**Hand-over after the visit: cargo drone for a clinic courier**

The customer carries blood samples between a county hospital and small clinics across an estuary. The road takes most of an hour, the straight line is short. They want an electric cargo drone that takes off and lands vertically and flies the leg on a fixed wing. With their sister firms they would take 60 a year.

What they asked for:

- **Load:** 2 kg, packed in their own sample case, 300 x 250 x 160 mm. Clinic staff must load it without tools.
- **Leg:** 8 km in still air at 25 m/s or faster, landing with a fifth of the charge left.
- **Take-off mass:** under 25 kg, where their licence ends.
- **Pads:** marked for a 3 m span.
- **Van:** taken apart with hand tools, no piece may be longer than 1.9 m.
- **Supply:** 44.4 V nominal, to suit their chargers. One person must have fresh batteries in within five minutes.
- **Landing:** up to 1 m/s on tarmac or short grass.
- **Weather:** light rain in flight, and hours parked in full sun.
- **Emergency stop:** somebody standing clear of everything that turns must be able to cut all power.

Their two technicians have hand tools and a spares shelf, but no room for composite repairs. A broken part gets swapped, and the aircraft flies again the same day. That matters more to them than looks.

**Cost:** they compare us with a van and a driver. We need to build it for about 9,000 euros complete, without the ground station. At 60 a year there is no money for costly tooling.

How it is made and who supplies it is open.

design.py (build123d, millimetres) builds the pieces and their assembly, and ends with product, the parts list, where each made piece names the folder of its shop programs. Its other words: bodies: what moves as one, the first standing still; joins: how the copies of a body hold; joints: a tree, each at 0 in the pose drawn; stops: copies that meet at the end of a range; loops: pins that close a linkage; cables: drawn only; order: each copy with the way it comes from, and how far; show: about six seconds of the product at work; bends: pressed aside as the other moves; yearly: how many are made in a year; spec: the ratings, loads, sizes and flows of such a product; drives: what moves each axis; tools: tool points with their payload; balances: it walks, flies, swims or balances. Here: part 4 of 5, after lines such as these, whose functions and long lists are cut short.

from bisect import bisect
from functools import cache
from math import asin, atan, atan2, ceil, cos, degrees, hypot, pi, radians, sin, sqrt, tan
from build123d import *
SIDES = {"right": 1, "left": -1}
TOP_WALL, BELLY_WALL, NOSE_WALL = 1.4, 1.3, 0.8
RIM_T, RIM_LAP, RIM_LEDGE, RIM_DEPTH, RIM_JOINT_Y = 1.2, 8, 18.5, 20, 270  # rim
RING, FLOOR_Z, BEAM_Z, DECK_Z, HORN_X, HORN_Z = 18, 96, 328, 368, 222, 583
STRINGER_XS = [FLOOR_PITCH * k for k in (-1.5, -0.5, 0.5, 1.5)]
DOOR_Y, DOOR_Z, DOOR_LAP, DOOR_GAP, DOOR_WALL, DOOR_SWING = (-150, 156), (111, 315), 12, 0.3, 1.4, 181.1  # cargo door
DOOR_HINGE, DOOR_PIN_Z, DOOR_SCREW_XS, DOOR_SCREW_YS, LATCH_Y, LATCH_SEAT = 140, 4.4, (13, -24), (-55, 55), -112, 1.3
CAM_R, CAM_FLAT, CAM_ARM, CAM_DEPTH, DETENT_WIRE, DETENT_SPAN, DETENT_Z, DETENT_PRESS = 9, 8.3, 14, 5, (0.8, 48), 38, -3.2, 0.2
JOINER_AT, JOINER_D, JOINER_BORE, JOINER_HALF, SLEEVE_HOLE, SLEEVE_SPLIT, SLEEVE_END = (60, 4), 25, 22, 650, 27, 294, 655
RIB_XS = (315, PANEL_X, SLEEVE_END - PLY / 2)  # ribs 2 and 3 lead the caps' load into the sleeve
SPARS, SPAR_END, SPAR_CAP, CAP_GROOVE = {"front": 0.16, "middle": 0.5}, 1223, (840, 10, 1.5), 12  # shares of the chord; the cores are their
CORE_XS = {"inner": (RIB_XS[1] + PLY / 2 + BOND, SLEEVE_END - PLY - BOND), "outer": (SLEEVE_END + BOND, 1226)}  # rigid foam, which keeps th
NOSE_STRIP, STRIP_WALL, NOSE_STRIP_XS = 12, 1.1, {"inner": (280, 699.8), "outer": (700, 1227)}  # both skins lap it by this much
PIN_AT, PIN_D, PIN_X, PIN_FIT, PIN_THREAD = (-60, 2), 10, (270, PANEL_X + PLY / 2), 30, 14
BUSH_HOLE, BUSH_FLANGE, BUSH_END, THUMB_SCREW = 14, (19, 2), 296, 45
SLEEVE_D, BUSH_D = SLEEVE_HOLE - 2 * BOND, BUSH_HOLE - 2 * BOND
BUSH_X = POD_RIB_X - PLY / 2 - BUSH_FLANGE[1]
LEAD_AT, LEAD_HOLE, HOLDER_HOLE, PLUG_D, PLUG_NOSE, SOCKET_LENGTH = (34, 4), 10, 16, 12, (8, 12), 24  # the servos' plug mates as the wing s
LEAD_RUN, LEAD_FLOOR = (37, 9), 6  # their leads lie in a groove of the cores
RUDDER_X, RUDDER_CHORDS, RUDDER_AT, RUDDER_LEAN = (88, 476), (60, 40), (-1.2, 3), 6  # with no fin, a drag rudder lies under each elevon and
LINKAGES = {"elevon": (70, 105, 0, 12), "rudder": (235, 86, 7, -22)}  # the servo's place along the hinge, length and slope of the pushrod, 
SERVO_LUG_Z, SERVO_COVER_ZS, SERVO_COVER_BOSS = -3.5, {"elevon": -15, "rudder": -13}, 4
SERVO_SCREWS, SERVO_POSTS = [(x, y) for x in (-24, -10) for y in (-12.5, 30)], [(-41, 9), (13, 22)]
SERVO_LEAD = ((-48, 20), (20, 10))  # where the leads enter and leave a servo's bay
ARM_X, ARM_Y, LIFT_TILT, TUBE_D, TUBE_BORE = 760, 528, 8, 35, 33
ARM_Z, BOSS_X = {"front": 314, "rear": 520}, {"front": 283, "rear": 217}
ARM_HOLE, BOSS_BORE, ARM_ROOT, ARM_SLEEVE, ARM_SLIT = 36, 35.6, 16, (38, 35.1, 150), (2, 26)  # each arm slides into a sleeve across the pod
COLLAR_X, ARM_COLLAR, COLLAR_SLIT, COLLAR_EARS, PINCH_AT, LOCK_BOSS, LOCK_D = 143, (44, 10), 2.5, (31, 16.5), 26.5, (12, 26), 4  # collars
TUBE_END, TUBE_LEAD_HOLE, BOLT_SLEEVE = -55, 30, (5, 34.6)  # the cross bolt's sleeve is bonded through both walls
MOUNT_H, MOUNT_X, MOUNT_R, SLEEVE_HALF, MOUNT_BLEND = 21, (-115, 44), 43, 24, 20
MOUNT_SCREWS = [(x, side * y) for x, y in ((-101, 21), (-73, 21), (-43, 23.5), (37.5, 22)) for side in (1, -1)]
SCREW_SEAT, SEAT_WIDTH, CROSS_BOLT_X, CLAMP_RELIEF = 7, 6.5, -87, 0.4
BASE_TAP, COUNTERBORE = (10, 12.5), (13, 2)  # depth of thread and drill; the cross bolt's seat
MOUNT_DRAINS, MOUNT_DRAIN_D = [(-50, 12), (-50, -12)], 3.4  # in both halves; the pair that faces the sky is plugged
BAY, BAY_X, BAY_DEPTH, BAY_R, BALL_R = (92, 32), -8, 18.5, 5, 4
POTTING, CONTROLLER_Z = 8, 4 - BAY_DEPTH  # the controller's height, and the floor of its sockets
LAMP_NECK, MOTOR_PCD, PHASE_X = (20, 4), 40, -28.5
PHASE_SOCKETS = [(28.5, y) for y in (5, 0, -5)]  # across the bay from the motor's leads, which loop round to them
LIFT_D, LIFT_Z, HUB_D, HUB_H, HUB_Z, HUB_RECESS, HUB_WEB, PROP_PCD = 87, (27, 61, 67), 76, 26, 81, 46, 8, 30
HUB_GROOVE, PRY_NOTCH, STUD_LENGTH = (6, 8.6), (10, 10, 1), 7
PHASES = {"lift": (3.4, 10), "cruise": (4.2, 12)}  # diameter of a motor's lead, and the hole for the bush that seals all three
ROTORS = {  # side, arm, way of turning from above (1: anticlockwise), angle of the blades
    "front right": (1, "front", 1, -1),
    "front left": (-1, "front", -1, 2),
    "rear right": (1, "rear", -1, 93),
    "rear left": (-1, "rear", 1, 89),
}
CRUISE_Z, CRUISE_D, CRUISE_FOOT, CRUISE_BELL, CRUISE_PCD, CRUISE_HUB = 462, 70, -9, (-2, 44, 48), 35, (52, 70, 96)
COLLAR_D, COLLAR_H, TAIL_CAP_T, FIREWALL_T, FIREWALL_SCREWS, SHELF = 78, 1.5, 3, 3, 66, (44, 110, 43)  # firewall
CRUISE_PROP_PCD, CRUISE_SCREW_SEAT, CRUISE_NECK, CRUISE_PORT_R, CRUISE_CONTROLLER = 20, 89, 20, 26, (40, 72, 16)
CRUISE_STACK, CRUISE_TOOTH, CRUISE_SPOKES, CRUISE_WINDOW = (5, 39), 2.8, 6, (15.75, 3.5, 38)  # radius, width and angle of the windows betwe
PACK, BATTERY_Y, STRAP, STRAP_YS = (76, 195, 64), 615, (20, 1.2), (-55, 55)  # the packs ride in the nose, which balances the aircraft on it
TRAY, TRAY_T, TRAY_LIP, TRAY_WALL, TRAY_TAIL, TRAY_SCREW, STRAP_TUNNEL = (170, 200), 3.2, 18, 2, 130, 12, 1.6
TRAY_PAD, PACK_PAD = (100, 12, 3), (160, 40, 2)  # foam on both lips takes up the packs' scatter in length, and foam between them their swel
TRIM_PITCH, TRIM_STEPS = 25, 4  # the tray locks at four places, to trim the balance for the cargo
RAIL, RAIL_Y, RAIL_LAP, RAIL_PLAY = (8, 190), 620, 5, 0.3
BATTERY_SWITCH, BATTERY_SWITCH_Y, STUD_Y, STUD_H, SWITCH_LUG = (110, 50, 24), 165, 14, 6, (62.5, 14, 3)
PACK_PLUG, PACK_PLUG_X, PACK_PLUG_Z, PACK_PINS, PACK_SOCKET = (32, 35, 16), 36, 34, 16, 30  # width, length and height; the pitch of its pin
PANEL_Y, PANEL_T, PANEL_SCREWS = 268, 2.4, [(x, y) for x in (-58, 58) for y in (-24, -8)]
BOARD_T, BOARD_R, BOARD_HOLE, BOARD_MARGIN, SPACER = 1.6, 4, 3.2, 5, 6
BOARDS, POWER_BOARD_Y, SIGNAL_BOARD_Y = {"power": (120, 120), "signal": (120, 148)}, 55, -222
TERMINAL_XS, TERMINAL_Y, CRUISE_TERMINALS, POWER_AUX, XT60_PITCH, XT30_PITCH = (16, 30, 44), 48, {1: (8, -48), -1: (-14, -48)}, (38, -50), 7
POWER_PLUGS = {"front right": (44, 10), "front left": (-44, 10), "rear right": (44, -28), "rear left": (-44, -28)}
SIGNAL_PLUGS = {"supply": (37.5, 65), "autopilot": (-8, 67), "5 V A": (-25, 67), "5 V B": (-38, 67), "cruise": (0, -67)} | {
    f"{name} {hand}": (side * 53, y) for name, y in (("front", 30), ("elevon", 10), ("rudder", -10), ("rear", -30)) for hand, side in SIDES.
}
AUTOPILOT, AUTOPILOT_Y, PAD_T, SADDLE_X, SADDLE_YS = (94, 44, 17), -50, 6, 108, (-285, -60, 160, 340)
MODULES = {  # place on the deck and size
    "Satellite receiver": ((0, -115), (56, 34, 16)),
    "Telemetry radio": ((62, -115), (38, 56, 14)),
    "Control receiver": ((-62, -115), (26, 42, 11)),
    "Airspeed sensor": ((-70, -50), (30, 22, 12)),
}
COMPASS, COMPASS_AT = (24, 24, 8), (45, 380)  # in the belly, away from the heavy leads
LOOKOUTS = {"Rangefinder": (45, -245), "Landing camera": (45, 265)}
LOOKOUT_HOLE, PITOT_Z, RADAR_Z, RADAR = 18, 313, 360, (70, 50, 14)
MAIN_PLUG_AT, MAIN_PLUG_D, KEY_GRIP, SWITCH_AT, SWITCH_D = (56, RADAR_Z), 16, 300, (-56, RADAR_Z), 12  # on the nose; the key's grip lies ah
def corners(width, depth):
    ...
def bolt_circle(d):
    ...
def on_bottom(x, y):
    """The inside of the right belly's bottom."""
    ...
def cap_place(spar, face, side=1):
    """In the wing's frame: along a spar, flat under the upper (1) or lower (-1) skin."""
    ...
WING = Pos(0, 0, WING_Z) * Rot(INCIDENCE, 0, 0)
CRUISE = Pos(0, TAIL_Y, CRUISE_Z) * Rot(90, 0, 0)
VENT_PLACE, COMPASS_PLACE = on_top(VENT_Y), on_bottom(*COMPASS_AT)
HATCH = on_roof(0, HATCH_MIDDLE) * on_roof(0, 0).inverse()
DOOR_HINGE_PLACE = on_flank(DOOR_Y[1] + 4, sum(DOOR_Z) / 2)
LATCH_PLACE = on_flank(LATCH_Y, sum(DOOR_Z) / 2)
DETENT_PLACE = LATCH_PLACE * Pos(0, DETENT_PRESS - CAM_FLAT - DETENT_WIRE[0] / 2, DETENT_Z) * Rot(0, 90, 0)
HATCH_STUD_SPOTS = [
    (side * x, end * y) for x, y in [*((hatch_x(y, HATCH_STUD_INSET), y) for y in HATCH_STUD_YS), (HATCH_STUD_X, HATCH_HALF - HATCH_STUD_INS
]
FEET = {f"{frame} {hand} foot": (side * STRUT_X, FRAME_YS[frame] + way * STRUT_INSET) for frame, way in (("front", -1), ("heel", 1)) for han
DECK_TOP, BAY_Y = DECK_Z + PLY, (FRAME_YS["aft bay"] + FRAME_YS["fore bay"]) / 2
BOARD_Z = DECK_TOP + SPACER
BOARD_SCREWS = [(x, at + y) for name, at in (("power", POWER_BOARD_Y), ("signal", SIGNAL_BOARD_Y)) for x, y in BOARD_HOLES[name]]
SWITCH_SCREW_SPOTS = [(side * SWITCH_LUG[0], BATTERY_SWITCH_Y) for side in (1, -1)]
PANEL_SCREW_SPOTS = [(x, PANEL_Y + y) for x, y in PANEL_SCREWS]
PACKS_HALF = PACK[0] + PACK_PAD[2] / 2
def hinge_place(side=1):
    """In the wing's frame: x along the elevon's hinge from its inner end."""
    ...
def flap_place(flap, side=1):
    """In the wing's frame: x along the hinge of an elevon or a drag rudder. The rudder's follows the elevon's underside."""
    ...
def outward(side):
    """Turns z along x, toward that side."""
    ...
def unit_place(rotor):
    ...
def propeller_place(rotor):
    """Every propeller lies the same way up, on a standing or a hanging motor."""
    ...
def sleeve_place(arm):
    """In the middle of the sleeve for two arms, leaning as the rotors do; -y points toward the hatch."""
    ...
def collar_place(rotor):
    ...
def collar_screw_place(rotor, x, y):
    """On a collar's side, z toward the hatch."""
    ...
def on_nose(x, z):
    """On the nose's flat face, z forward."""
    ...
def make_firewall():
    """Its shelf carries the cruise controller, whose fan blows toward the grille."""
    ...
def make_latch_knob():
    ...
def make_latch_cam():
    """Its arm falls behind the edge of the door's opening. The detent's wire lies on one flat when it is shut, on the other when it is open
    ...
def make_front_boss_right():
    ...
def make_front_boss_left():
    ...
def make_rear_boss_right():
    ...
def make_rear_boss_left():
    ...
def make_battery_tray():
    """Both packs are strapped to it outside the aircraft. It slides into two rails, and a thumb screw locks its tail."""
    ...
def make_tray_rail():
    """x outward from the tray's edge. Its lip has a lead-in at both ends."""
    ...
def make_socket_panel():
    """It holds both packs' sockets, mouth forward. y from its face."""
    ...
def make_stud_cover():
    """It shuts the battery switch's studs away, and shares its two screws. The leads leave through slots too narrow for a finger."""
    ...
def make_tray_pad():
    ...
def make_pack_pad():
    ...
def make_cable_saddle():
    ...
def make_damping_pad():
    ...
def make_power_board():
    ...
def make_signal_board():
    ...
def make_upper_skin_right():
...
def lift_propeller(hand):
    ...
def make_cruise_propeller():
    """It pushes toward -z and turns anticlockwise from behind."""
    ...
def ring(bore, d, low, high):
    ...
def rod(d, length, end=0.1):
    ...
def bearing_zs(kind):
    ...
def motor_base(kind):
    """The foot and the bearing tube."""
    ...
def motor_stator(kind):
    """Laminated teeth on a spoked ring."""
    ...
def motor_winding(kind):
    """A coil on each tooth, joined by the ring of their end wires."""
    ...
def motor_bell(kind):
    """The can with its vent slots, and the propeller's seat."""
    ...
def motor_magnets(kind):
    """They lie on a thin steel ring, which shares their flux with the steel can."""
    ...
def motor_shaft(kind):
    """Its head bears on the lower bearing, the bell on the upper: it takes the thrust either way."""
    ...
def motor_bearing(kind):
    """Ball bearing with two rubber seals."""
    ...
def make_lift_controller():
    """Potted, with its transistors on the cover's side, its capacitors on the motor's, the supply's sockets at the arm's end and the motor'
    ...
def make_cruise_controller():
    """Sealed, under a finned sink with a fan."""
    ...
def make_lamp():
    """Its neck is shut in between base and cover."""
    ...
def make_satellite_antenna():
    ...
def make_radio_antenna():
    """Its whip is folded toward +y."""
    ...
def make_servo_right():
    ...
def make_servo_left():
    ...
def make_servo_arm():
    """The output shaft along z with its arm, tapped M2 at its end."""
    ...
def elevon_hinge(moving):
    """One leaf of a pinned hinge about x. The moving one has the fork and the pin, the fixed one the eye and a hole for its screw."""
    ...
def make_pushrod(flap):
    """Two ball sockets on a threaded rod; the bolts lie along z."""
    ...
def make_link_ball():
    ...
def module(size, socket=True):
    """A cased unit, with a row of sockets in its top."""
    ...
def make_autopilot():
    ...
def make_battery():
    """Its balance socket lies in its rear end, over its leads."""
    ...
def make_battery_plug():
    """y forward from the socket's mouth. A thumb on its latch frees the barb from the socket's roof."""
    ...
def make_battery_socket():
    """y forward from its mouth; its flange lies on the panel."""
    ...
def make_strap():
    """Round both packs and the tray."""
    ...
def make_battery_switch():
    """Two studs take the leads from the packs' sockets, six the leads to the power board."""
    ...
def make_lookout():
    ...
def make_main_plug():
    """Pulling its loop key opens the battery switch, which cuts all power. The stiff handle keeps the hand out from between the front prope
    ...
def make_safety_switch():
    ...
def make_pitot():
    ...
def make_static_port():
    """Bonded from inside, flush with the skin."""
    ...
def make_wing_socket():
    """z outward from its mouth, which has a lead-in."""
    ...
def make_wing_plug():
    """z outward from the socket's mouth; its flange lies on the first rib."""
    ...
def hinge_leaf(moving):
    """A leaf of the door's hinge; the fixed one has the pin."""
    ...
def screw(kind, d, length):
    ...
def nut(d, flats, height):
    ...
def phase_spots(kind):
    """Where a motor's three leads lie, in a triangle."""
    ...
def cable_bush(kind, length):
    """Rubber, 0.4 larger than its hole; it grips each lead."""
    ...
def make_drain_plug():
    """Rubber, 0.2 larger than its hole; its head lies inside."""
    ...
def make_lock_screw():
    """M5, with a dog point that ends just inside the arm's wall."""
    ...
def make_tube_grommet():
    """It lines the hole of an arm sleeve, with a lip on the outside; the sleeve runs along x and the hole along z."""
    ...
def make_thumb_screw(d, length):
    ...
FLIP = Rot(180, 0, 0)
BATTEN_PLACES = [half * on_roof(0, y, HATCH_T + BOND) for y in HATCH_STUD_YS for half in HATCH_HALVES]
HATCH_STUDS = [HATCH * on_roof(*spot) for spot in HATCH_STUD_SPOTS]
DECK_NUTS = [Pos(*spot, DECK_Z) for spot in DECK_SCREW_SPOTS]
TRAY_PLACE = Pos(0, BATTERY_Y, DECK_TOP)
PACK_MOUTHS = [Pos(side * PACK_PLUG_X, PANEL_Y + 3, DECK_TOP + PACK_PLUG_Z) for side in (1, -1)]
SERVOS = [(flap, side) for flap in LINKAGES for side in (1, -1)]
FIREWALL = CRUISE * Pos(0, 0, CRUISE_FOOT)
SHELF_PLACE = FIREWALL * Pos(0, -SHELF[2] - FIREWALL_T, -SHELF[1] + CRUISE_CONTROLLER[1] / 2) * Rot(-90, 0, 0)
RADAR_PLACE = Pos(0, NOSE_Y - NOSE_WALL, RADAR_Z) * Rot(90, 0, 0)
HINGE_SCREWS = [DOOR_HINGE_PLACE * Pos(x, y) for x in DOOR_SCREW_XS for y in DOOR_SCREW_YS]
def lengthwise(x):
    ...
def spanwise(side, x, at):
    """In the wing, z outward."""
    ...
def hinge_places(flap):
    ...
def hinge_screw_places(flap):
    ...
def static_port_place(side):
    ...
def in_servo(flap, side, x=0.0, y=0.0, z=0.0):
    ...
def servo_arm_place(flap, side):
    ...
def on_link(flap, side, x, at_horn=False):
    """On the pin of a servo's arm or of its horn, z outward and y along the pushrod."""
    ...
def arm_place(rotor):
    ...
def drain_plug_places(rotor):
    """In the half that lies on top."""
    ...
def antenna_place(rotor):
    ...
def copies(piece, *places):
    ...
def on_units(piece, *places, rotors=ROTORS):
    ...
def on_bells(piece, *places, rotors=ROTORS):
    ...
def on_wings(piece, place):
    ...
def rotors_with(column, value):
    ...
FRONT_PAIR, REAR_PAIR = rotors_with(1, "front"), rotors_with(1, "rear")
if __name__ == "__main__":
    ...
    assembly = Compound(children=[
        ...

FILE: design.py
        DETENT_PLACE * Pos(0, 0, -DETENT_WIRE[1] / 2) * rod(*DETENT_WIRE),  # Detent wire-1
        DOOR_HINGE_PLACE * hinge_leaf(0),  # Fixed hinge leaf-1
        DOOR_HINGE_PLACE * hinge_leaf(1),  # Door hinge leaf-1
        *copies(screw("button", 3, 8), *(place * Pos(0, 0, 1.2 + (DOOR_GAP + DOOR_WALL) * (k > 1)) for k, place in enumerate(HINGE_SCREWS))),  # Hinge screw
        *copies(nut(3, 5.5, 4), *(place * Pos(0, 0, DOOR_GAP - 0.2 if k > 1 else -BELLY_WALL - 0.1) * FLIP for k, place in enumerate(HINGE_SCREWS))),  # Hinge nut
        LATCH_PLACE * make_latch_knob(),  # Latch knob-1
        LATCH_PLACE * Pos(0, 0, (DOOR_GAP - LATCH_SEAT) / 2) * Torus(5.5, 1),  # Latch ring-1
        LATCH_PLACE * make_latch_cam(),  # Latch cam-1
        LATCH_PLACE * Pos(0, 0, -5) * FLIP * screw("tapping", 2.9, 9.5),  # Latch screw-1

        *copies(ring(3, 4, -5, 0), *(FIREWALL * Pos(spot) * FLIP for spot in corners(FIREWALL_SCREWS, FIREWALL_SCREWS))),  # Firewall insert
        FIREWALL * make_firewall(),  # Firewall-1
        *copies(screw("cap", 3, 8), *(FIREWALL * Pos(*spot, -FIREWALL_T) * FLIP for spot in corners(FIREWALL_SCREWS, FIREWALL_SCREWS))),  # Firewall screw
        SHELF_PLACE * make_cruise_controller(),  # Cruise controller-1
        CRUISE * motor_base("cruise"),  # Cruise motor base-1
        CRUISE * motor_stator("cruise"),  # Cruise stator-1
        CRUISE * motor_winding("cruise"),  # Cruise winding-1
        *copies(motor_bearing("cruise"), *(CRUISE * Pos(0, 0, z) for z in bearing_zs("cruise"))),  # Cruise bearing
        CRUISE * motor_shaft("cruise"),  # Cruise shaft-1
        CRUISE * motor_bell("cruise"),  # Cruise bell-1
        CRUISE * motor_magnets("cruise"),  # Cruise magnets-1
        *copies(screw("cap", 4, 10), *(FIREWALL * Pos(*spot, -FIREWALL_T) * FLIP for spot in bolt_circle(CRUISE_PCD))),  # Cruise motor screw
        CRUISE * make_cruise_propeller(),  # Cruise propeller-1
        *copies(screw("cap", 3, 25), *(CRUISE * Pos(*spot, CRUISE_SCREW_SEAT) for spot in bolt_circle(CRUISE_PROP_PCD))),  # Cruise propeller screw

        spanwise(1, 1 - SLEEVE_SPLIT, JOINER_AT) * tube(SLEEVE_D, JOINER_D + 0.1, 2 * SLEEVE_SPLIT - 2),  # Pod sleeve-1
        spanwise(1, -JOINER_HALF, JOINER_AT) * tube(JOINER_D, JOINER_BORE, 2 * JOINER_HALF),  # Wing joiner-1
        *on_wings(make_pin_bush(), lambda side: spanwise(side, BUSH_X, PIN_AT)),  # Pin bush
        *on_wings(make_thumb_screw(6, THUMB_SCREW), lambda side: spanwise(side, BUSH_X, PIN_AT) * FLIP),  # Thumb screw
        *on_wings(make_socket_holder(), lambda side: spanwise(side, BUSH_X, LEAD_AT)),  # Socket holder
        *on_wings(make_wing_socket(), lambda side: spanwise(side, BUSH_END, LEAD_AT)),  # Wing socket
        *on_wings(make_wing_plug(), lambda side: spanwise(side, BUSH_END, LEAD_AT)),  # Wing plug
        WING * make_upper_skin_right(),  # Upper skin right-1
        WING * make_upper_skin_left(),  # Upper skin left-1
        WING * make_lower_skin_right(),  # Lower skin right-1
        WING * make_lower_skin_left(),  # Lower skin left-1
        *on_wings(make_wing_rib(1), lambda side: WING * lengthwise(side * RIB_XS[0])),  # Wing rib 1
        *on_wings(make_wing_rib(2), lambda side: WING * lengthwise(side * RIB_XS[1])),  # Wing rib 2
        *on_wings(make_wing_rib(3), lambda side: WING * lengthwise(side * RIB_XS[2])),  # Wing rib 3
        *on_wings(tube(SLEEVE_D, JOINER_D + 0.1, SLEEVE_END - SLEEVE_SPLIT, plug=4.5), lambda side: spanwise(side, SLEEVE_SPLIT, JOINER_AT)),  # Wing sleeve
        WING * make_inner_core_right(),  # Inner core right-1
        WING * make_inner_core_left(),  # Inner core left-1
        WING * make_outer_core_right(),  # Outer core right-1
        WING * make_outer_core_left(),  # Outer core left-1
        *copies(make_spar_cap(), *(WING * cap_place(spar, face, side) for side in (1, -1) for face in (1, -1) for spar in SPARS)),  # Spar cap
        WING * make_inner_nose_strip_right(),  # Inner nose strip right-1
        WING * make_inner_nose_strip_left(),  # Inner nose strip left-1
        WING * make_outer_nose_strip_right(),  # Outer nose strip right-1
        WING * make_outer_nose_strip_left(),  # Outer nose strip left-1
        *on_wings(make_incidence_pin(), lambda side: spanwise(side, PIN_X[0], PIN_AT)),  # Incidence pin
        WING * make_wing_tip_right(),  # Wing tip right-1
        WING * make_wing_tip_left(),  # Wing tip left-1
        WING * hinge_place(1) * make_elevon_spar_right(),  # Elevon spar right-1
        WING * hinge_place(-1) * make_elevon_spar_left(),  # Elevon spar left-1
        WING * hinge_place(1) * make_elevon_right(),  # Elevon right-1
        WING * hinge_place(-1) * make_elevon_left(),  # Elevon left-1
        WING * flap_place("rudder", 1) * make_drag_rudder_right(),  # Drag rudder right-1
        WING * flap_place("rudder", -1) * make_drag_rudder_left(),  # Drag rudder left-1
        *copies(elevon_hinge(0), *hinge_places("elevon"), *hinge_places("rudder")),  # Spar hinge leaf
        *copies(elevon_hinge(1), *hinge_places("elevon")),  # Elevon hinge leaf
        *copies(elevon_hinge(1), *(place * Rot(-RUDDER_LEAN, 0, 0) for place in hinge_places("rudder"))),  # Rudder hinge leaf
        *copies(screw("tapping", 2.2, 9.5), *hinge_screw_places("elevon")),  # Elevon hinge screw
        *copies(screw("tapping", 2.2, 9.5), *hinge_screw_places("rudder")),  # Rudder hinge screw
        in_servo("elevon", 1) * make_servo_tray_right(),  # Servo tray right-1
        in_servo("elevon", -1) * make_servo_tray_left(),  # Servo tray left-1
        in_servo("rudder", 1) * make_rudder_tray_right(),  # Rudder tray right-1
        in_servo("rudder", -1) * make_rudder_tray_left(),  # Rudder tray left-1
        *copies(make_servo_right(), *(in_servo(flap, 1) for flap in LINKAGES)),  # Servo right
        *copies(make_servo_left(), *(in_servo(flap, -1) for flap in LINKAGES)),  # Servo left

        *copies(make_servo_arm(), *(servo_arm_place(flap, 1) for flap in LINKAGES)),  # Servo arm right
        *copies(make_servo_arm(), *(servo_arm_place(flap, -1) for flap in LINKAGES)),  # Servo arm left
        *copies(screw("tapping", 2.2, 6.5), *(in_servo(*servo, *spot, SERVO_LUG_Z - 1.5) * FLIP for servo in SERVOS for spot in SERVO_SCREWS)),  # Servo screw
        in_servo("elevon", 1) * make_servo_cover_right(),  # Servo cover right-1
        in_servo("elevon", -1) * make_servo_cover_left(),  # Servo cover left-1
        in_servo("rudder", 1) * make_rudder_cover_right(),  # Rudder cover right-1
        in_servo("rudder", -1) * make_rudder_cover_left(),  # Rudder cover left-1
        *copies(screw("tapping", 2.2, 9.5), *(in_servo(flap, side, *post, SERVO_COVER_ZS[flap]) * FLIP for flap, side in SERVOS for post in SERVO_POSTS)),  # Servo cover screw
        *on_wings(make_pushrod("elevon"), lambda side: on_link("elevon", side, 3)),  # Pushrod
        *on_wings(make_pushrod("rudder"), lambda side: on_link("rudder", side, 3)),  # Rudder pushrod
        *copies(make_link_ball(), *(on_link(*servo, 3, at_horn) for servo in SERVOS for at_horn in (False, True))),  # Link ball
        *copies(screw("cap", 2, 8), *(on_link(*servo, 7) for servo in SERVOS)),  # Arm link screw
        *copies(screw("cap", 2, 10), *(on_link(*servo, 7, True) for servo in SERVOS)),  # Horn link screw
        *copies(nut(2, 4, 2.2), *(on_link(*servo, 0, True) * FLIP for servo in SERVOS)),  # Horn link nut

        *copies(make_arm_sleeve(), *(sleeve_place(arm) * Pos(-ARM_SLEEVE[2], 0, 0) * outward(1) for arm in ARM_Z)),  # Arm sleeve
        *copies(make_tube_grommet(), *(sleeve_place(arm) * Rot(90, 0, 0) for arm in ARM_Z)),  # Tube grommet
        *copies(arm_tube(), *map(arm_place, rotors_with(1, "front"))),  # Front arm
        *copies(arm_tube(), *map(arm_place, rotors_with(1, "rear"))),  # Rear arm
        *copies(make_arm_collar(), *map(collar_place, ROTORS)),  # Arm collar
        *copies(screw("cap", 4, 16), *(collar_screw_place(rotor, PINCH_AT, COLLAR_EARS[1] / 2) for rotor in ROTORS)),  # Pinch screw
        *copies(make_lock_screw(), *(collar_screw_place(rotor, 0, LOCK_BOSS[1]) for rotor in ROTORS)),  # Lock screw
        Pos(BOSS_X["front"], ARM_Y, ARM_Z["front"]) * make_front_boss_right(),  # Front boss right-1
        Pos(-BOSS_X["front"], ARM_Y, ARM_Z["front"]) * make_front_boss_left(),  # Front boss left-1
        Pos(BOSS_X["rear"], -ARM_Y, ARM_Z["rear"]) * make_rear_boss_right(),  # Rear boss right-1
        Pos(-BOSS_X["rear"], -ARM_Y, ARM_Z["rear"]) * make_rear_boss_left(),  # Rear boss left-1
        *on_units(make_mount_base()),  # Mount base
        *on_units(make_mount_cover(), FLIP),  # Mount cover
        *on_units(screw("cap", 3, 16), *(FLIP * Pos(*spot, SCREW_SEAT) for spot in MOUNT_SCREWS)),  # Mount screw
        *on_units(screw("cap", 3, 40), FLIP * Pos(CROSS_BOLT_X, 0, MOUNT_H - COUNTERBORE[1])),  # Cross bolt
        *on_units(ring(3.2, BOLT_SLEEVE[0], -BOLT_SLEEVE[1] / 2, BOLT_SLEEVE[1] / 2), Pos(CROSS_BOLT_X, 0, 0)),  # Bolt sleeve
        *copies(cable_bush("lift", MOUNT_H - BAY_DEPTH), *(unit_place(rotor) * Pos(PHASE_X, 0, BAY_DEPTH) for rotor in ROTORS)),  # Lead bush
        *copies(make_drain_plug(), *(place for rotor in ROTORS for place in drain_plug_places(rotor))),  # Drain plug
        FIREWALL * Pos(0, -CRUISE_PORT_R, -FIREWALL_T) * cable_bush("cruise", FIREWALL_T),  # Firewall bush-1
        *on_units(make_lift_controller()),  # Lift controller
        *on_units(make_lamp(), Pos(MOUNT_X[1], 0, 0)),  # Lamp
        *copies(make_radio_antenna(), *map(antenna_place, rotors_with(1, "front"))),  # Radio antenna
        *copies(make_satellite_antenna(), *map(antenna_place, rotors_with(1, "rear"))),  # Satellite antenna
        *on_units(nut(6, 10, 3.2), Pos(0, 0, -BAY_DEPTH)),  # Antenna nut
        *on_units(motor_base("front lift"), rotors=FRONT_PAIR),  # Front lift motor base
        *on_units(motor_stator("front lift"), rotors=FRONT_PAIR),  # Front lift stator
        *on_units(motor_winding("front lift"), rotors=FRONT_PAIR),  # Front lift winding
        *on_units(motor_bearing("front lift"), *(Pos(0, 0, z) for z in bearing_zs("front lift")), rotors=FRONT_PAIR),  # Front lift bearing
        *on_bells(motor_shaft("front lift"), rotors=FRONT_PAIR),  # Front lift shaft
        *on_bells(motor_bell("front lift"), rotors=FRONT_PAIR),  # Front lift bell
        *on_bells(motor_magnets("front lift"), rotors=FRONT_PAIR),  # Front lift magnets
        *on_units(motor_base("lift"), rotors=REAR_PAIR),  # Lift motor base
        *on_units(motor_stator("lift"), rotors=REAR_PAIR),  # Lift stator
        *on_units(motor_winding("lift"), rotors=REAR_PAIR),  # Lift winding
        *on_units(motor_bearing("lift"), *(Pos(0, 0, z) for z in bearing_zs("lift")), rotors=REAR_PAIR),  # Lift bearing
        *on_bells(motor_shaft("lift"), rotors=REAR_PAIR),  # Lift shaft
        *on_bells(motor_bell("lift"), rotors=REAR_PAIR),  # Lift bell
        *on_bells(motor_magnets("lift"), rotors=REAR_PAIR),  # Lift magnets
        *on_units(screw("cap", 4, 10), *(Pos(*spot, BAY_DEPTH) * FLIP for spot in bolt_circle(MOTOR_PCD))),  # Lift motor screw
        *copies(lift_propeller(1), *map(propeller_place, rotors_with(2, 1))),  # Anticlockwise propeller
        *copies(lift_propeller(-1), *map(propeller_place, rotors_with(2, -1))),  # Clockwise propeller
        *on_bells(screw("cap", 4, 16), *(Pos(*spot, HUB_Z + HUB_WEB / 2) for spot in bolt_circle(PROP_PCD))),  # Lift propeller screw
        *on_bells(make_hub_cap(), Pos(0, 0, HUB_Z + HUB_H / 2)),  # Hub cap

        TRAY_PLACE * make_battery_tray(),  # Battery tray-1
        *copies(make_tray_rail(), *(Pos(side * TRAY[0] / 2, RAIL_Y, DECK_TOP) * Rot(0, 0, 90 - 90 * side) for side in (1, -1))),  # Tray rail
        *copies(make_tray_pad(), *(TRAY_PLACE * Pos(0, s * TRAY[1] / 2, TRAY_LIP - TRAY_PAD[1] / 2) * Rot(90 * s, 0, 0) for s in (1, -1))),  # Tray pad
        TRAY_PLACE * Pos(0, -TRAY_TAIL, TRAY_T) * make_thumb_screw(4, TRAY_SCREW),  # Tray screw-1
        *copies(make_battery(), *(TRAY_PLACE * Pos(side * (PACKS_HALF - PACK[0] / 2), 0, TRAY_T) for side in (1, -1))),  # Battery
        TRAY_PLACE * Pos(-PACK_PAD[2] / 2, 0, TRAY_T + PACK[2] / 2) * Rot(0, 90, 90) * make_pack_pad(),  # Pack pad-1
        *copies(make_strap(), *(TRAY_PLACE * Pos(0, y, STRAP_TUNNEL) for y in STRAP_YS)),  # Battery strap
        Pos(0, PANEL_Y, DECK_TOP) * make_socket_panel(),  # Socket panel-1
        *copies(screw("button", 3, 10), *(Pos(*spot, DECK_TOP + PANEL_T) for spot in PANEL_SCREW_SPOTS)),  # Panel screw
        *copies(make_battery_socket(), *PACK_MOUTHS),  # Battery socket
        *copies(make_battery_plug(), *PACK_MOUTHS),  # Battery plug
        *copies(ring(3.2, 6, 0, SPACER), *(Pos(*spot, DECK_TOP) for spot in BOARD_SCREWS)),  # Board spacer
        Pos(0, POWER_BOARD_Y, BOARD_Z) * make_power_board(),  # Power board-1
        Pos(0, SIGNAL_BOARD_Y, BOARD_Z) * make_signal_board(),  # Signal board-1
        *copies(screw("cap", 3, 16), *(Pos(*spot, BOARD_Z + BOARD_T) for spot in BOARD_SCREWS)),  # Board screw
        Pos(0, AUTOPILOT_Y, DECK_TOP) * make_damping_pad(),  # Damping pad-1
        Pos(0, AUTOPILOT_Y, DECK_TOP + PAD_T) * make_autopilot(),  # Autopilot-1
        Pos(*MODULES["Satellite receiver"][0], DECK_TOP) * module(MODULES["Satellite receiver"][1]),  # Satellite receiver-1
        Pos(*MODULES["Telemetry radio"][0], DECK_TOP) * module(MODULES["Telemetry radio"][1]),  # Telemetry radio-1
        Pos(*MODULES["Control receiver"][0], DECK_TOP) * module(MODULES["Control receiver"][1]),  # Control receiver-1
        COMPASS_PLACE * module(COMPASS),  # Compass-1
        Pos(*MODULES["Airspeed sensor"][0], DECK_TOP) * module(MODULES["Airspeed sensor"][1]),  # Airspeed sensor-1
        Pos(0, BATTERY_SWITCH_Y, DECK_TOP) * make_battery_switch(),  # Battery switch-1
        Pos(0, BATTERY_SWITCH_Y, DECK_TOP) * make_stud_cover(),  # Stud cover-1
        *copies(screw("cap", 3, 12), *(Pos(*spot, DECK_TOP + SWITCH_LUG[2] + 2) for spot in SWITCH_SCREW_SPOTS)),  # Switch screw
        *copies(make_cable_saddle(), *(Pos(side * SADDLE_X, y, DECK_TOP) for y in SADDLE_YS for side in (1, -1))),  # Cable saddle
        on_bottom(*LOOKOUTS["Rangefinder"]) * make_lookout(),  # Rangefinder-1
        on_bottom(*LOOKOUTS["Landing camera"]) * make_lookout(),  # Landing camera-1
        RADAR_PLACE * module(RADAR),  # Radar-1
        on_nose(0, PITOT_Z) * make_pitot(),  # Pitot tube-1
        *on_wings(make_static_port(), static_port_place),  # Static port
        on_nose(*MAIN_PLUG_AT) * make_main_plug(),  # Main plug-1
        on_nose(*SWITCH_AT) * make_safety_switch(),  # Safety switch-1
    ])


# ---- The product: names, bodies, joins and order
def named(piece, count, batch=0):
    """The names of one batch of a piece's copies."""
    return [f"{piece}-{batch * count + k + 1}" for k in range(count)]


def point(place, *local):
    return [round(v, 3) for v in (place * Pos(*local or (0, 0, 0))).position]


def way(place, *local):
    return [round(v, 6) for v in (place * Pos(*local or (0, 0, 1))).position - place.position]


def put(names, source=None, travel=30):
    return {"put": [names] if isinstance(names, str) else names} | ({"from": list(source), "travel": travel} if source else {})


def through_hatch(names, *moves):
    """The way of pieces that go in by the hatch, from their place outward."""
    return put(names) | {"path": [*map(list, moves), [0, 0, 400]]}


def group(name, *steps):
    return {"group": name, "steps": list(steps)}


def bonded(piece, *others):
    return [[piece, other, "glue"] for other in others]


ABOVE, BELOW, AHEAD, ASTERN, RIGHT, LEFT = (0, 0, 1), (0, 0, -1), (0, 1, 0), (0, -1, 0), (1, 0, 0), (-1, 0, 0)
FRAMES = ["Rear frame-1", "Aft bay frame-1", "Fore bay frame-1", "Front frame-1"]
BELLIES, FORE_BELLIES, BELLY_TAPES = ([f"{name} {hand}-1" for hand in SIDES] for name in ("Belly", "Fore belly", "Belly tape"))
BOSSES = [f"{rotor.capitalize().replace(' ', ' boss ')}-1" for rotor in ROTORS]
ARMS = named("Front arm", 2) + named("Rear arm", 2)
ANTENNAS = named("Radio antenna", 2) + named("Satellite antenna", 2)
PROPELLERS = ["Anticlockwise propeller-1", "Clockwise propeller-1", "Clockwise propeller-2", "Anticlockwise propeller-2"]
STRINGERS, BATTENS = named("Floor stringer", len(STRINGER_XS)), named("Hatch batten", 2) + named("Short hatch batten", 2)
DECK_NUT_NAMES, TRIM_NUTS, RECEPTACLES = named("Anchor nut", len(DECK_NUTS)), named("Trim nut", TRIM_STEPS), named("Hatch receptacle", len(HATCH_STUDS))
RIM, HATCH_FRAME = (named(f"Hatch {part} side", 2) + named(f"Hatch {part} end", 2) for part in ("rim", "frame"))


def motor_parts(kind, k=0):
    """The standing and the turning parts of one motor."""
    standing = [f"{kind} {part}-{k + 1}" for part in ("motor base", "stator", "winding")] + named(f"{kind} bearing", 2, k)
    return standing, [f"{kind} {part}-{k + 1}" for part in ("bell", "magnets", "shaft")]


def lift_motor(rotor):
    """The kind of a rotor's motor."""
    return ("Front lift", FRONT_PAIR.index(rotor)) if rotor in FRONT_PAIR else ("Lift", REAR_PAIR.index(rotor))


def wing_ribs(k):
    return [f"Wing rib {n + 1}-{k + 1}" for n in range(len(RIB_XS))]


def spar_caps(k):
    """The upper and the lower caps of one wing."""
    return named("Spar cap", 2, 2 * k), named("Spar cap", 2, 2 * k + 1)


def wing_cores(hand):
    return [f"{which.capitalize()} core {hand}-1" for which in CORE_XS]


def flap_parts(flap, hand):
    """The copies that make up one elevon or drag rudder with its drive."""
    k, j, elevon = list(SIDES).index(hand), list(LINKAGES).index(flap), flap == "elevon"
    batch, bay, title = 2 * j + k, "Servo" if elevon else "Rudder", flap.capitalize()
    return {
        "flap": f"{'Elevon' if elevon else 'Drag rudder'} {hand}-1", "rod": f"{'Pushrod' if elevon else 'Rudder pushrod'}-{k + 1}",
        "fixed leaves": named("Spar hinge leaf", 3, batch), "leaves": named(f"{title} hinge leaf", 3, k), "hinge screws": named(f"{title} hinge screw", 3, k),
        "tray": f"{bay} tray {hand}-1", "cover": f"{bay} cover {hand}-1", "cover screws": named("Servo cover screw", 2, batch),
        "servo": f"Servo {hand}-{j + 1}", "arm": f"Servo arm {hand}-{j + 1}", "servo screws": named("Servo screw", 4, batch),
        "balls": named("Link ball", 2, batch), "arm screw": f"Arm link screw-{batch + 1}", "horn screw": f"Horn link screw-{batch + 1}", "horn nut": f"Horn link nut-{batch + 1}",
    }


def flap_bodies(flap, hand):
    parts = flap_parts(flap, hand)
    return {
        f"{hand} {flap} servo": [parts["arm"], parts["arm screw"], parts["balls"][0]],
        f"{hand} {flap} rod": [parts["rod"]],
        f"{hand} {flap}": [parts["flap"], parts["horn screw"], parts["horn nut"], parts["balls"][1], *parts["leaves"]],
    }


def nose_strips(hand):
    return [f"{which.capitalize()} nose strip {hand}-1" for which in NOSE_STRIP_XS]


def rim_piece(x, y):
    """The piece of the rim under that spot."""
    return RIM[2 + (y < 0) if abs(y) > RIM_JOINT_Y else x < 0]


def wing_joins(k, hand):
    ribs, skins, cores = wing_ribs(k), [f"Upper skin {hand}-1", f"Lower skin {hand}-1"], wing_cores(hand)
    flaps = [flap_parts(flap, hand) for flap in LINKAGES]
    return [
        *(join for skin, pair in zip(skins, spar_caps(k)) for join in bonded(skin, *ribs, *cores, *pair, *nose_strips(hand), f"Wing tip {hand}-1", f"Elevon spar {hand}-1")),
        *(join for rib in ribs[1:] for join in bonded(rib, *sum(spar_caps(k), []))),
        *(join for core in cores for join in bonded(core, *sum(spar_caps(k), []))),
        *bonded(cores[0], *ribs[1:]),
        *bonded(cores[1], ribs[2]),
        *bonded(skins[0], skins[1], *(parts["tray"] for parts in flaps)),
        *(join for parts in flaps for join in bonded(parts["flap"], *parts["leaves"])),
        *bonded(f"Wing sleeve-{k + 1}", *ribs, cores[0]),
        *bonded(f"Incidence pin-{k + 1}", *ribs[:2]),
        *bonded(f"Wing plug-{k + 1}", ribs[0]),
        *bonded(f"Pin bush-{k + 1}", f"Pod rib-{k + 1}", "Pod top-1"),
        *bonded(f"Socket holder-{k + 1}", f"Pod rib-{k + 1}", "Pod top-1", f"Wing socket-{k + 1}"),
        *bonded(f"Pod rib-{k + 1}", "Pod sleeve-1", *FRAMES[1:3]),
        *bonded(f"Longeron-{k + 1}", *FRAMES, "Heel frame-1", "Deck-1", "Battery shelf-1", "Shelf bearer-1", *named("Arm sleeve", 2)),
        *bonded(f"Keelson-{k + 1}", *FRAMES[1:], "Heel frame-1", "Cargo floor-1", *named("Strut socket", 4)[k::2]),
        *bonded(BELLIES[k], *FRAMES[:3], "Heel frame-1", "Keel tape-1", BELLY_TAPES[k], "Pod top-1", "Tail ring-1", f"Static port-{k + 1}"),
        *bonded(FORE_BELLIES[k], FRAMES[3], "Keel tape-1", BELLY_TAPES[k], BELLIES[k], "Pod top-1", "Fore top-1", "Nose cone-1", BOSSES[k]),
    ]


def flap_steps(flap, hand):
    """An elevon comes from behind and a rudder from below, each with its hinges; then servo, cover and linkage."""
    parts, place = flap_parts(flap, hand), WING * flap_place(flap, SIDES[hand])
    down, along_hinge = way(place, *BELOW), way(place, SIDES[hand], 0, 0)
    forward = way(place * Rot(-RUDDER_LEAN * (flap == "rudder"), 0, 0), *AHEAD)
    return [
        group(f"{hand} {flap}", put(parts["flap"]), *(put(list(leaves), forward) for leaves in zip(parts["fixed leaves"], parts["leaves"]))),
        put(f"@{hand} {flap}", way(WING, *ASTERN) if flap == "elevon" else down, 100),
        put(parts["hinge screws"], down),
        put([parts["servo"], parts["arm"]], down),
        *(put(parts[name], down) for name in ("servo screws", "cover", "cover screws")),
        put([parts["rod"], *parts["balls"]], down),
        put([parts["arm screw"], parts["horn screw"]], along_hinge, 12),
        put(parts["horn nut"], [-v for v in along_hinge], 6),
    ]


def wing_steps(k, hand):
    side, n, ribs, cores, (upper_caps, lower_caps) = SIDES[hand], k + 1, wing_ribs(k), wing_cores(hand), spar_caps(k)
    up, down, out, inward = way(WING), way(WING, *BELOW), (side, 0, 0), (-side, 0, 0)
    return [
        group(f"{hand} upper skin", put(f"Upper skin {hand}-1"), put([flap_parts(flap, hand)["tray"] for flap in LINKAGES], down)),
        group(f"{hand} wing root", put(f"Wing sleeve-{n}"), put(ribs[0], inward, 40), *(put(name, out, 260) for name in (ribs[1], cores[0], ribs[2])), put([f"Incidence pin-{n}", f"Wing plug-{n}"], inward, 200)),
        group(
            f"{hand} wing",
            put(f"Lower skin {hand}-1"),
            put(lower_caps, up, 60),
            *(put(strip, up, 60) for strip in nose_strips(hand)),
            put(f"@{hand} wing root", up, 60),
            put(cores[1], up, 60),
            put([*upper_caps, f"Elevon spar {hand}-1"], up, 50),
            put(f"@{hand} upper skin", up, 100),
            put(f"Wing tip {hand}-1", out),
            *(step for flap in LINKAGES for step in flap_steps(flap, hand)),
        ),
        put(f"@{hand} wing", out, 450),
        through_hatch(f"Thumb screw-{n}", (-side * 110, 0, 0)),
    ]


def arm_steps(k, rotor):
    """The arm's leads are plugged into the controller while the cover lies open, and the motor's with the base held beside it. The finished arm slides into its sleeve."""
    n, place, front = k + 1, unit_place(rotor), ROTORS[rotor][1] == "front"
    motor_side, back, plugs = way(place), way(place, *BELOW), named("Drain plug", len(MOUNT_DRAINS), k)
    return [
        group(f"{rotor} cover", put(f"Mount cover-{n}"), put(ANTENNAS[k], back), put([f"Antenna nut-{n}", *plugs * (not front)], motor_side), put(f"Lift controller-{n}", motor_side)),
        group(f"{rotor} base", put(f"Mount base-{n}"), put(sum(motor_parts(*lift_motor(rotor)), []), motor_side), put([*named("Lift motor screw", 4, k), f"Lead bush-{n}", *plugs * front], back)),
        group(
            f"{rotor} arm",
            put(ARMS[k]),
            put(f"Bolt sleeve-{n}", motor_side, 40),
            put(f"@{rotor} cover", back, 40),
            put(f"Lamp-{n}", motor_side, 40),
            put(f"@{rotor} base", motor_side, 40),
            put([*named("Mount screw", len(MOUNT_SCREWS), k), f"Cross bolt-{n}"], back, 45),
        ),
        put(f"@{rotor} arm", way(place, *RIGHT), 300),
        through_hatch([f"Lock screw-{n}", f"Pinch screw-{n}"], [round(160 * v, 3) for v in way(collar_screw_place(rotor, 0, 0))]),
    ]


def propeller_steps(k, rotor):
    source = way(unit_place(rotor))
    return [put(PROPELLERS[k], source), put(named("Lift propeller screw", 4, k), source), put(f"Hub cap-{k + 1}", source)]


BODIES = {
    "airframe": ["Pod top-1"],
    **{f"{rotor} rotor": [*motor_parts(*lift_motor(rotor))[1], PROPELLERS[k], *named("Lift propeller screw", 4, k), f"Hub cap-{k + 1}"] for k, rotor in enumerate(ROTORS)},
    "cruise rotor": [*motor_parts("Cruise")[1], "Cruise propeller-1", *named("Cruise propeller screw", 4)],
    **{name: body for flap in LINKAGES for hand in SIDES for name, body in flap_bodies(flap, hand).items()},
    **{foot: [f"Strut piston-{n}", f"Foot-{n}", f"Foot screw-{n}"] for n, foot in enumerate(FEET, 1)},
    "cargo door": ["Cargo door-1", "Door frame-1", "Detent wire-1", "Door hinge leaf-1", *named("Hinge screw", 2, 1), *named("Hinge nut", 2, 1), "Latch ring-1"],
    "latch": ["Latch knob-1", "Latch cam-1", "Latch screw-1"],
}

JOINS = [
    *(join for k, hand in enumerate(SIDES) for join in wing_joins(k, hand)),
    *bonded("Pod top-1", *FRAMES[:3], "Roof tape-1", "Tail ring-1", *RIM, "Grille-1", "Pod sleeve-1", *BOSSES[2:]),
    *bonded("Fore top-1", FRAMES[3], "Roof tape-1", "Pod top-1", "Nose cone-1"),
    *bonded("Belly right-1", "Belly left-1", "Rangefinder-1"),
    *bonded("Fore belly right-1", "Fore belly left-1", "Landing camera-1", "Compass-1"),
    *bonded("Nose cone-1", "Nose plate-1", "Radar-1", "Pitot tube-1", "Main plug-1", "Safety switch-1"),
    *bonded("Hatch gasket-1", *RIM),
    *(join for frame in (RIM, HATCH_FRAME) for side in frame[:2] for join in bonded(side, *frame[2:])),
    *([receptacle, rim_piece(*spot), "glue"] for receptacle, spot in zip(RECEPTACLES, HATCH_STUD_SPOTS)),
    *bonded("Hatch-1", *HATCH_FRAME, *BATTENS),
    *(join for side in HATCH_FRAME[:2] for join in bonded(side, *BATTENS[:2])),
    *([end, batten, "glue"] for end, batten in zip(HATCH_FRAME[2:], BATTENS[2:])),
    *bonded("Door frame-1", "Cargo door-1", "Detent wire-1"),
    *bonded("Deck-1", *FRAMES[1:3], "Heel frame-1", *DECK_NUT_NAMES, "Damping pad-1", *(f"{name}-1" for name in MODULES), *named("Cable saddle", 2 * len(SADDLE_YS))),
    *bonded("Damping pad-1", "Autopilot-1"),
    *bonded("Battery shelf-1", "Front frame-1", "Shelf bearer-1", *TRIM_NUTS, *named("Tray rail", 2)),
    *bonded("Battery tray-1", *named("Tray pad", 2)),
    *bonded("Battery-1", "Pack pad-1"),
    *bonded("Socket panel-1", *named("Battery socket", 2)),
    *([f"Battery plug-{n}", f"Battery socket-{n}", "snap"] for n in (1, 2)),
    *([f"Tube grommet-{n}", f"Arm sleeve-{n}", "glue"] for n in (1, 2)),
    *bonded("Cargo floor-1", *FRAMES[1:3], *STRINGERS),
    *(join for frame in FRAMES[1:3] for join in bonded(frame, *STRINGERS)),
    *bonded("Firewall-1", "Cruise controller-1"),
    ["Firewall bush-1", "Firewall-1", "press"],
    *(join for n in range(1, 5) for join in (
        [f"Arm collar-{n}", f"Arm sleeve-{(n + 1) // 2}", "clamp"],
        [ARMS[n - 1], f"Arm sleeve-{(n + 1) // 2}", "clamp"],
        *bonded(ARMS[n - 1], f"Bolt sleeve-{n}"),
        *bonded(f"Mount cover-{n}", f"Lift controller-{n}"),
        *bonded(f"Strut socket-{n}", "Front frame-1" if n < 3 else "Heel frame-1"),
        *([plug, f"Mount {'base' if n < 3 else 'cover'}-{n}", "press"] for plug in named("Drain plug", len(MOUNT_DRAINS), n - 1)),
        [f"Firewall insert-{n}", "Tail cap-1", "press"],
        [f"Tail insert-{n}", "Tail ring-1", "press"],
        [f"Lead bush-{n}", f"Mount base-{n}", "press"],
        [f"Hub cap-{n}", PROPELLERS[n - 1], "snap"],
    )),
]

ORDER = [
    group(
        "deck",
        put("Deck-1"),
        put(DECK_NUT_NAMES, BELOW),
        put([*named("Cable saddle", 2 * len(SADDLE_YS)), *named("Board spacer", len(BOARD_SCREWS)), "Socket panel-1", "Battery switch-1", "Damping pad-1", *(f"{name}-1" for name in MODULES)], ABOVE),
        put(["Power board-1", "Signal board-1", "Autopilot-1", "Stud cover-1"], ABOVE, 40),
        put(named("Board screw", len(BOARD_SCREWS)) + named("Switch screw", 2) + named("Panel screw", len(PANEL_SCREWS)), ABOVE, 50),
        put(named("Battery socket", 2), AHEAD, 40),
    ),
    group("shelf", put("Battery shelf-1"), put(TRIM_NUTS, BELOW), put(named("Tray rail", 2), ABOVE)),
    group(
        "skeleton",
        put(FRAMES[1]),
        put("Cargo floor-1", AHEAD),
        put(FRAMES[2], AHEAD),
        put(STRINGERS + named("Keelson", 2), BELOW, 100),
        put(named("Longeron", 2) + named("Pod rib", 2), ABOVE, 80),
        put("Heel frame-1", BELOW, 320),
        put("Front frame-1", AHEAD, 220),
        put("Rear frame-1", ASTERN, 80),
        put(named("Strut socket", 4), BELOW, 100),
        put(named("Arm sleeve", 2), RIGHT, 300),
        *(put(named("Arm collar", 4)[k::2], (side, 0, 0), 20) for k, side in enumerate(SIDES.values())),
        *(put(f"Tube grommet-{n}", way(sleeve_place(arm), *ASTERN), 50) for n, arm in enumerate(ARM_Z, 1)),
        put("Shelf bearer-1", ABOVE, 40),
        put("@shelf") | {"path": [[0, 0, 8], [0, 340, 0]]},
        put("@deck", ABOVE, 300),
        {"put": named("Cargo strap", 2), "in_place": "threaded"},
    ),
    group(
        "door",
        put("Cargo door-1"),
        put("Door frame-1", LEFT),
        put("Detent wire-1", way(DETENT_PLACE, *BELOW), DETENT_WIRE[1] + 5),
        put(["Fixed hinge leaf-1", "Door hinge leaf-1"], way(DOOR_HINGE_PLACE)),
        put(named("Hinge screw", 2, 1), way(DOOR_HINGE_PLACE)),
        put(named("Hinge nut", 2, 1), way(DOOR_HINGE_PLACE, *BELOW)),
    ),
    group(
        "right belly",
        put("Belly right-1"),
        put("Rangefinder-1", way(on_bottom(*LOOKOUTS["Rangefinder"]))),
        put("@door", way(DOOR_HINGE_PLACE), 40),
        put(named("Hinge screw", 2), way(DOOR_HINGE_PLACE)),
        put(named("Hinge nut", 2), way(DOOR_HINGE_PLACE, *BELOW), 10),
        put("Latch knob-1", way(LATCH_PLACE)),
        *(put(name, way(LATCH_PLACE, *BELOW), 15) for name in ("Latch ring-1", "Latch cam-1", "Latch screw-1")),
    ),
    put("@right belly"),
    group("tail ring", put("Tail ring-1"), put(named("Tail insert", 4), ASTERN)),
    put("@tail ring", LEFT, 350),
    put("Belly left-1", LEFT, 350),
    *(put(name, AHEAD) for name in FORE_BELLIES),
    put("Keel tape-1", ABOVE, 500),
    *(put(name) | {"path": [[-side * 15, 0, 15], [0, 0, 500]]} for name, side in zip(BELLY_TAPES, SIDES.values())),
    put("Landing camera-1", way(on_bottom(*LOOKOUTS["Landing camera"]))),
    put("Compass-1", way(COMPASS_PLACE)),
    *(put(f"Static port-{n}", way(static_port_place(side), *BELOW), 20) for n, side in enumerate(SIDES.values(), 1)),
    put("@skeleton", ABOVE, 500),
    *(put([f"Strut barrel-{n}", f"Strut piston-{n}"], BELOW, 100) for n in range(1, 5)),
    put(named("Strut screw", 4), ABOVE),
    put(named("Foot", 4), BELOW),
    put(named("Foot screw", 4), BELOW),
    group("rim", put(RIM[:2]), put(RIM[2:], ABOVE), *(put(name, way(place)) for name, place in zip(RECEPTACLES, HATCH_STUDS))),

    group(
        "top",
        put("Pod top-1"),
        put("Fore top-1", AHEAD),
        put("Roof tape-1", BELOW, 200),
        put("@rim", BELOW, 300),
        put("Hatch gasket-1", ABOVE),
        *(put(names, way(VENT_PLACE)) for names in ("Grille-1", named("Grille screw", 4))),
        put(named("Grille nut", 4), way(VENT_PLACE, *BELOW), 10),
    ),
    put("@top", ABOVE, 320),
    group("nose", put("Nose cone-1"), put(["Nose plate-1", "Radar-1"], ASTERN, 80), put(["Pitot tube-1", "Main plug-1", "Safety switch-1"], AHEAD)),
    put("@nose", AHEAD, 50),
    put([*BOSSES[0::2], "Pod sleeve-1"], RIGHT, 600),
    put(BOSSES[1::2], LEFT, 60),
    *(step for n, side in enumerate(SIDES.values(), 1) for step in (
        through_hatch([f"Pin bush-{n}", f"Socket holder-{n}"], (-side * 110, 0, 0)),
        put(f"Wing socket-{n}", (side, 0, 0)),
    )),
    group(
        "tail",
        put("Tail cap-1"),
        put(named("Firewall insert", 4), AHEAD),
        put("Firewall-1", AHEAD),
        put(named("Firewall screw", 4), AHEAD),
        put(sum(motor_parts("Cruise"), []), ASTERN),
        put([*named("Cruise motor screw", 4), "Firewall bush-1"], AHEAD),
        put("Cruise controller-1", ABOVE, 80),
    ),
    put("@tail", ASTERN, 140),
    put(named("Tail screw", 4), ASTERN),
    *(step for k, rotor in enumerate(ROTORS) for step in arm_steps(k, rotor)),
    put("Wing joiner-1", RIGHT, 960),
    *(step for k, hand in enumerate(SIDES) for step in wing_steps(k, hand)),
    group("battery", put("Battery tray-1"), put(named("Tray pad", 2), ABOVE), put("Battery-1", ABOVE), put("Pack pad-1", LEFT), put("Battery-2", ABOVE), {"put": named("Battery strap", 2), "in_place": "threaded"}),
    through_hatch("@battery", (0, -198, 0), (0, 0, 60), (0, -130, 0)),
    through_hatch("Tray screw-1", (0, 0, 20), (0, -130, 0)),
    through_hatch(named("Battery plug", 2), (0, 20, 0)),
    group(
        "hatch",
        put("Hatch-1"),
        *(put(pair, way(HATCH, *BELOW)) for pair in (HATCH_FRAME[:2], HATCH_FRAME[2:])),
        *(put(name, way(place, *BELOW)) for name, place in zip(BATTENS, BATTEN_PLACES)),
        *(put(f"Stud retainer-{n}", way(place, *BELOW)) for n, place in enumerate(HATCH_STUDS, 1)),
    ),
    put("@hatch", ABOVE, 40),
    *(put(f"Hatch stud-{n}", way(place)) | {"turn": {"at": point(place), "axis": way(place), "angle": 90}} for n, place in enumerate(HATCH_STUDS, 1)),
    put("Cruise propeller-1", ASTERN, 60),
    put(named("Cruise propeller screw", 4), ASTERN),
    *(step for k, rotor in enumerate(ROTORS) for step in propeller_steps(k, rotor)),
]


RED_WIRE, BLACK_WIRE, LEAD, COAX = "red rubber", "black rubber", "grey rubber", "#8a6a3a plastic"
BOARD_TOP, PACK_END, STUD_TOP = BOARD_Z + BOARD_T, BATTERY_Y - PACK[1] / 2, DECK_TOP + BATTERY_SWITCH[2] + STUD_H
WIRE = {16: 8, 6: 5.2, 4: 4.2, 0.75: 2.2}  # mm2 of copper: diameter over the silicone
POLES = ((1, RED_WIRE), (-1, BLACK_WIRE))


def cable(d, finish, *points):
    """Straight runs from point to point, with bends of a little over three diameters' radius."""
    points = [Vector(p) for p in points]
    ways = [(b - a).normalized() for a, b in zip(points, points[1:])]
    through = [(points[0], ways[0])]
    for p, a, b in zip(points[1:], ways, ways[1:]):
        if lead := round(3.4 * d * tan(radians(a.get_angle(b)) / 2), 1):
            through += [(p - a * lead, a), (p + b * lead, b)]
    through.append((points[-1], ways[-1]))
    return {"d": d, "finish": finish, "through": [["airframe", [round(v, 2) for v in p], [round(v, 4) for v in along]] for p, along in through]}


def rising(x, y, z, rise):
    return [(x, y, z), (x, y, z + rise)]


def from_power_board(plug, pole, rise=24):
    x, y = POWER_PLUGS[plug]
    return rising(x + pole * XT60_PITCH / 2, POWER_BOARD_Y + y, BOARD_TOP + 8, rise + 4 * pole * (-1 if x > 0 else 1))


def from_terminal(x, y, rise):
    return rising(x, POWER_BOARD_Y + y, BOARD_TOP + 8.5, rise)


def from_signal_board(plug, rise=20):
    x, y = SIGNAL_PLUGS[plug]
    return rising(x, SIGNAL_BOARD_Y + y, BOARD_TOP + 3, rise)


def from_module(name, dx=0.0, rise=16):
    (x, y), size = MODULES[name]
    return rising(x + dx, y, DECK_TOP + size[2] - 3, rise)


def from_autopilot(x, row, rise):
    return rising(x, AUTOPILOT_Y - 15 + 10 * row, DECK_TOP + PAD_T + AUTOPILOT[2] - 3, rise)


def in_saddles(side, dx, height, *ys):
    return [(side * (SADDLE_X + dx), y, DECK_TOP + height) for y in ys]


def under_shelf(side, dx, height, start):
    """Forward through the saddles, and down through the battery's shelf."""
    return [*in_saddles(side, dx, height, start, SADDLE_YS[-1] + 16), (side * (98 + 0.7 * dx), 408, DECK_TOP + height), (side * (84 + dx), 446, DECK_Z - 26 + height)]


def phase_lead(unit, start, end, reach):
    """From the winding down through the bush, and in a loop round the bay to its socket: the base can lie beside the cover while it is plugged in."""
    loop = [(*spot, 3) for spot in (start, (-14, reach), (14, reach), end)]
    return [point(unit, *p) for p in ((*start, 32.5), *loop, (*end, CONTROLLER_Z))]


def arm_cables(rotor):
    """Four cables, one in each quarter of the tube, pass the cross bolt's sleeve. They are unplugged at the boards when the arm comes off."""
    side, arm, *_ = ROTORS[rotor]
    unit, front = unit_place(rotor), arm == "front"

    def run(y, z, start):
        far = side * y > 0
        dx, height = -4 if far else 4, 10 if z > 0 else 3.5
        entry = [point(sleeve_place(arm), side * (3 if far else 8), s, z) for s in (-52, side * y)]
        return [*(under_shelf(side, dx, height, start) if front else in_saddles(side, dx, height, start, -306)), *entry]

    antenna = from_module("Telemetry radio" if side > 0 else "Control receiver", 6 * side) if front else from_module("Satellite receiver", 10 * side, 22 + 4 * side)
    bypass = [] if front else [(side * 90, -160, DECK_TOP + 36)]
    phases = [(PHASE_X + x, y) for x, y in phase_spots("lift")]
    return [
        *(cable(WIRE[4], finish, *from_power_board(rotor, pole), *run(6.5 * pole, 6.5, 140 if front else -22), point(unit, -52, 6.5 * pole, 6.5), point(unit, -35, 9 * pole, CONTROLLER_Z)) for pole, finish in POLES),
        cable(2.4, LEAD, *from_signal_board(rotor), *run(7, -7, -150 if front else -272), point(unit, -48, 7, -7), point(unit, -36, 3, CONTROLLER_Z)),
        cable(1.8, COAX, *antenna, *bypass, *run(-7, -7, -78 if front else -230), point(unit, -22, -7, -7), point(unit, 0, 0, -4), point(unit, 0, 0, STUD_LENGTH - MOUNT_H)),
        *(cable(PHASES["lift"][0], BLACK_WIRE, *phase_lead(unit, *lead)) for lead in zip(phases, PHASE_SOCKETS, (30, -24, -30))),
        cable(1.5, LEAD, point(unit, 23, 10, POTTING - BAY_DEPTH), point(unit, 23, 10, -3), point(unit, 36.4, 10, -3)),
    ]


def servo_cables(flap, hand):
    """Three leads from the signal board to the wing's socket, and three on from its plug. The rudder's lie over the elevon's, and pass through its bay."""
    side, row, (entry, exit) = SIDES[hand], 1.3 if flap == "rudder" else -1.3, SERVO_LEAD
    cables = []
    for pin, finish in ((2.54, "white rubber"), (0, RED_WIRE), (-2.54, BLACK_WIRE)):
        def in_wing(x, at):
            return point(WING, side * x, at[0] + pin, at[1] + row)

        def in_bay(bay, x, y):
            spot = servo_spot(bay, x, y + pin)
            return point(WING, side * spot.X, spot.Y, LEAD_RUN[1] + row)

        plug = [Vector(p) + (0, pin, 0) for p in from_signal_board(f"{flap} {hand}", 40 - pin + 4 * row)]
        passing = [in_bay("elevon", *spot) for spot in (entry, (-20, entry[1] - 4), (0, exit[1]), exit)] if flap == "rudder" else []
        groove = [in_wing(RIB_XS[0] + 4.5, LEAD_AT), in_wing(RIB_XS[1] - 20, LEAD_RUN), in_wing(SLEEVE_END, LEAD_RUN), *passing, in_bay(flap, *entry)]
        cables += [
            cable(1.4, finish, *plug, (side * 170, pin - 110, DECK_TOP + 107 + 4 * row), in_wing(195, LEAD_AT), in_wing(BUSH_END - SOCKET_LENGTH, LEAD_AT)),
            cable(1.4, finish, *groove, *(point(in_servo(flap, side, x, entry[1] + pin, 1)) for x in (-38, -32))),
        ]
    return cables


def battery_cables():
    """Each pack's own pair is long enough to draw its plug. The sockets' inner pins are linked, which sets the packs in series."""
    z, mouth = DECK_TOP + PACK_PLUG_Z, PANEL_Y + 3
    plug, socket, inner = mouth + PACK_PLUG[1], mouth - PACK_SOCKET, PACK_PLUG_X - PACK_PINS / 2
    slack = ((PACK_END, 0), (PACK_END - 40, 0), ((PACK_END + plug) / 2, 50), (plug + 40, 0), (plug, 0))
    return [
        *(cable(WIRE[16], finish, *((side * PACK_PLUG_X + pole * PACK_PINS / 2, y, z + rise) for y, rise in slack)) for side in (1, -1) for pole, finish in POLES),
        *(cable(WIRE[16], finish, (pole * TERMINAL_XS[-1], socket, z), (pole * TERMINAL_XS[-1], BATTERY_SWITCH_Y + STUD_Y, z)) for pole, finish in POLES),
        cable(WIRE[16], BLACK_WIRE, (inner, socket, z), (inner, socket - 34, z), (-inner, socket - 34, z), (-inner, socket, z)),
        *(cable(WIRE[6], finish, *rising(pole * x, BATTERY_SWITCH_Y - STUD_Y, STUD_TOP, 20), *from_terminal(pole * x, TERMINAL_Y, STUD_TOP - BOARD_TOP + 11.5)[::-1]) for pole, finish in POLES for x in TERMINAL_XS),
    ]


def cruise_cables():
    front, rear = (point(SHELF_PLACE, 0, s * CRUISE_CONTROLLER[1] / 2, 10) for s in (1, -1))
    _, y, z = front
    return [
        *(cable(WIRE[6], finish, *from_terminal(*CRUISE_TERMINALS[pole], 60), (pole * 9 - 4, y + 40, z), (pole * 9 - 4, y, z)) for pole, finish in POLES),
        cable(2.4, LEAD, *from_signal_board("cruise"), (14, y + 40, z), (14, y, z)),
        *(cable(PHASES["cruise"][0], BLACK_WIRE, (3 * dx, rear[1], z + dz), (3 * dx, rear[1] - 8, z + dz), *(point(CRUISE, dx, dz - CRUISE_PORT_R, s) for s in (-22, CRUISE_STACK[0] - 2.5))) for dx, dz in phase_spots("cruise")),
    ]
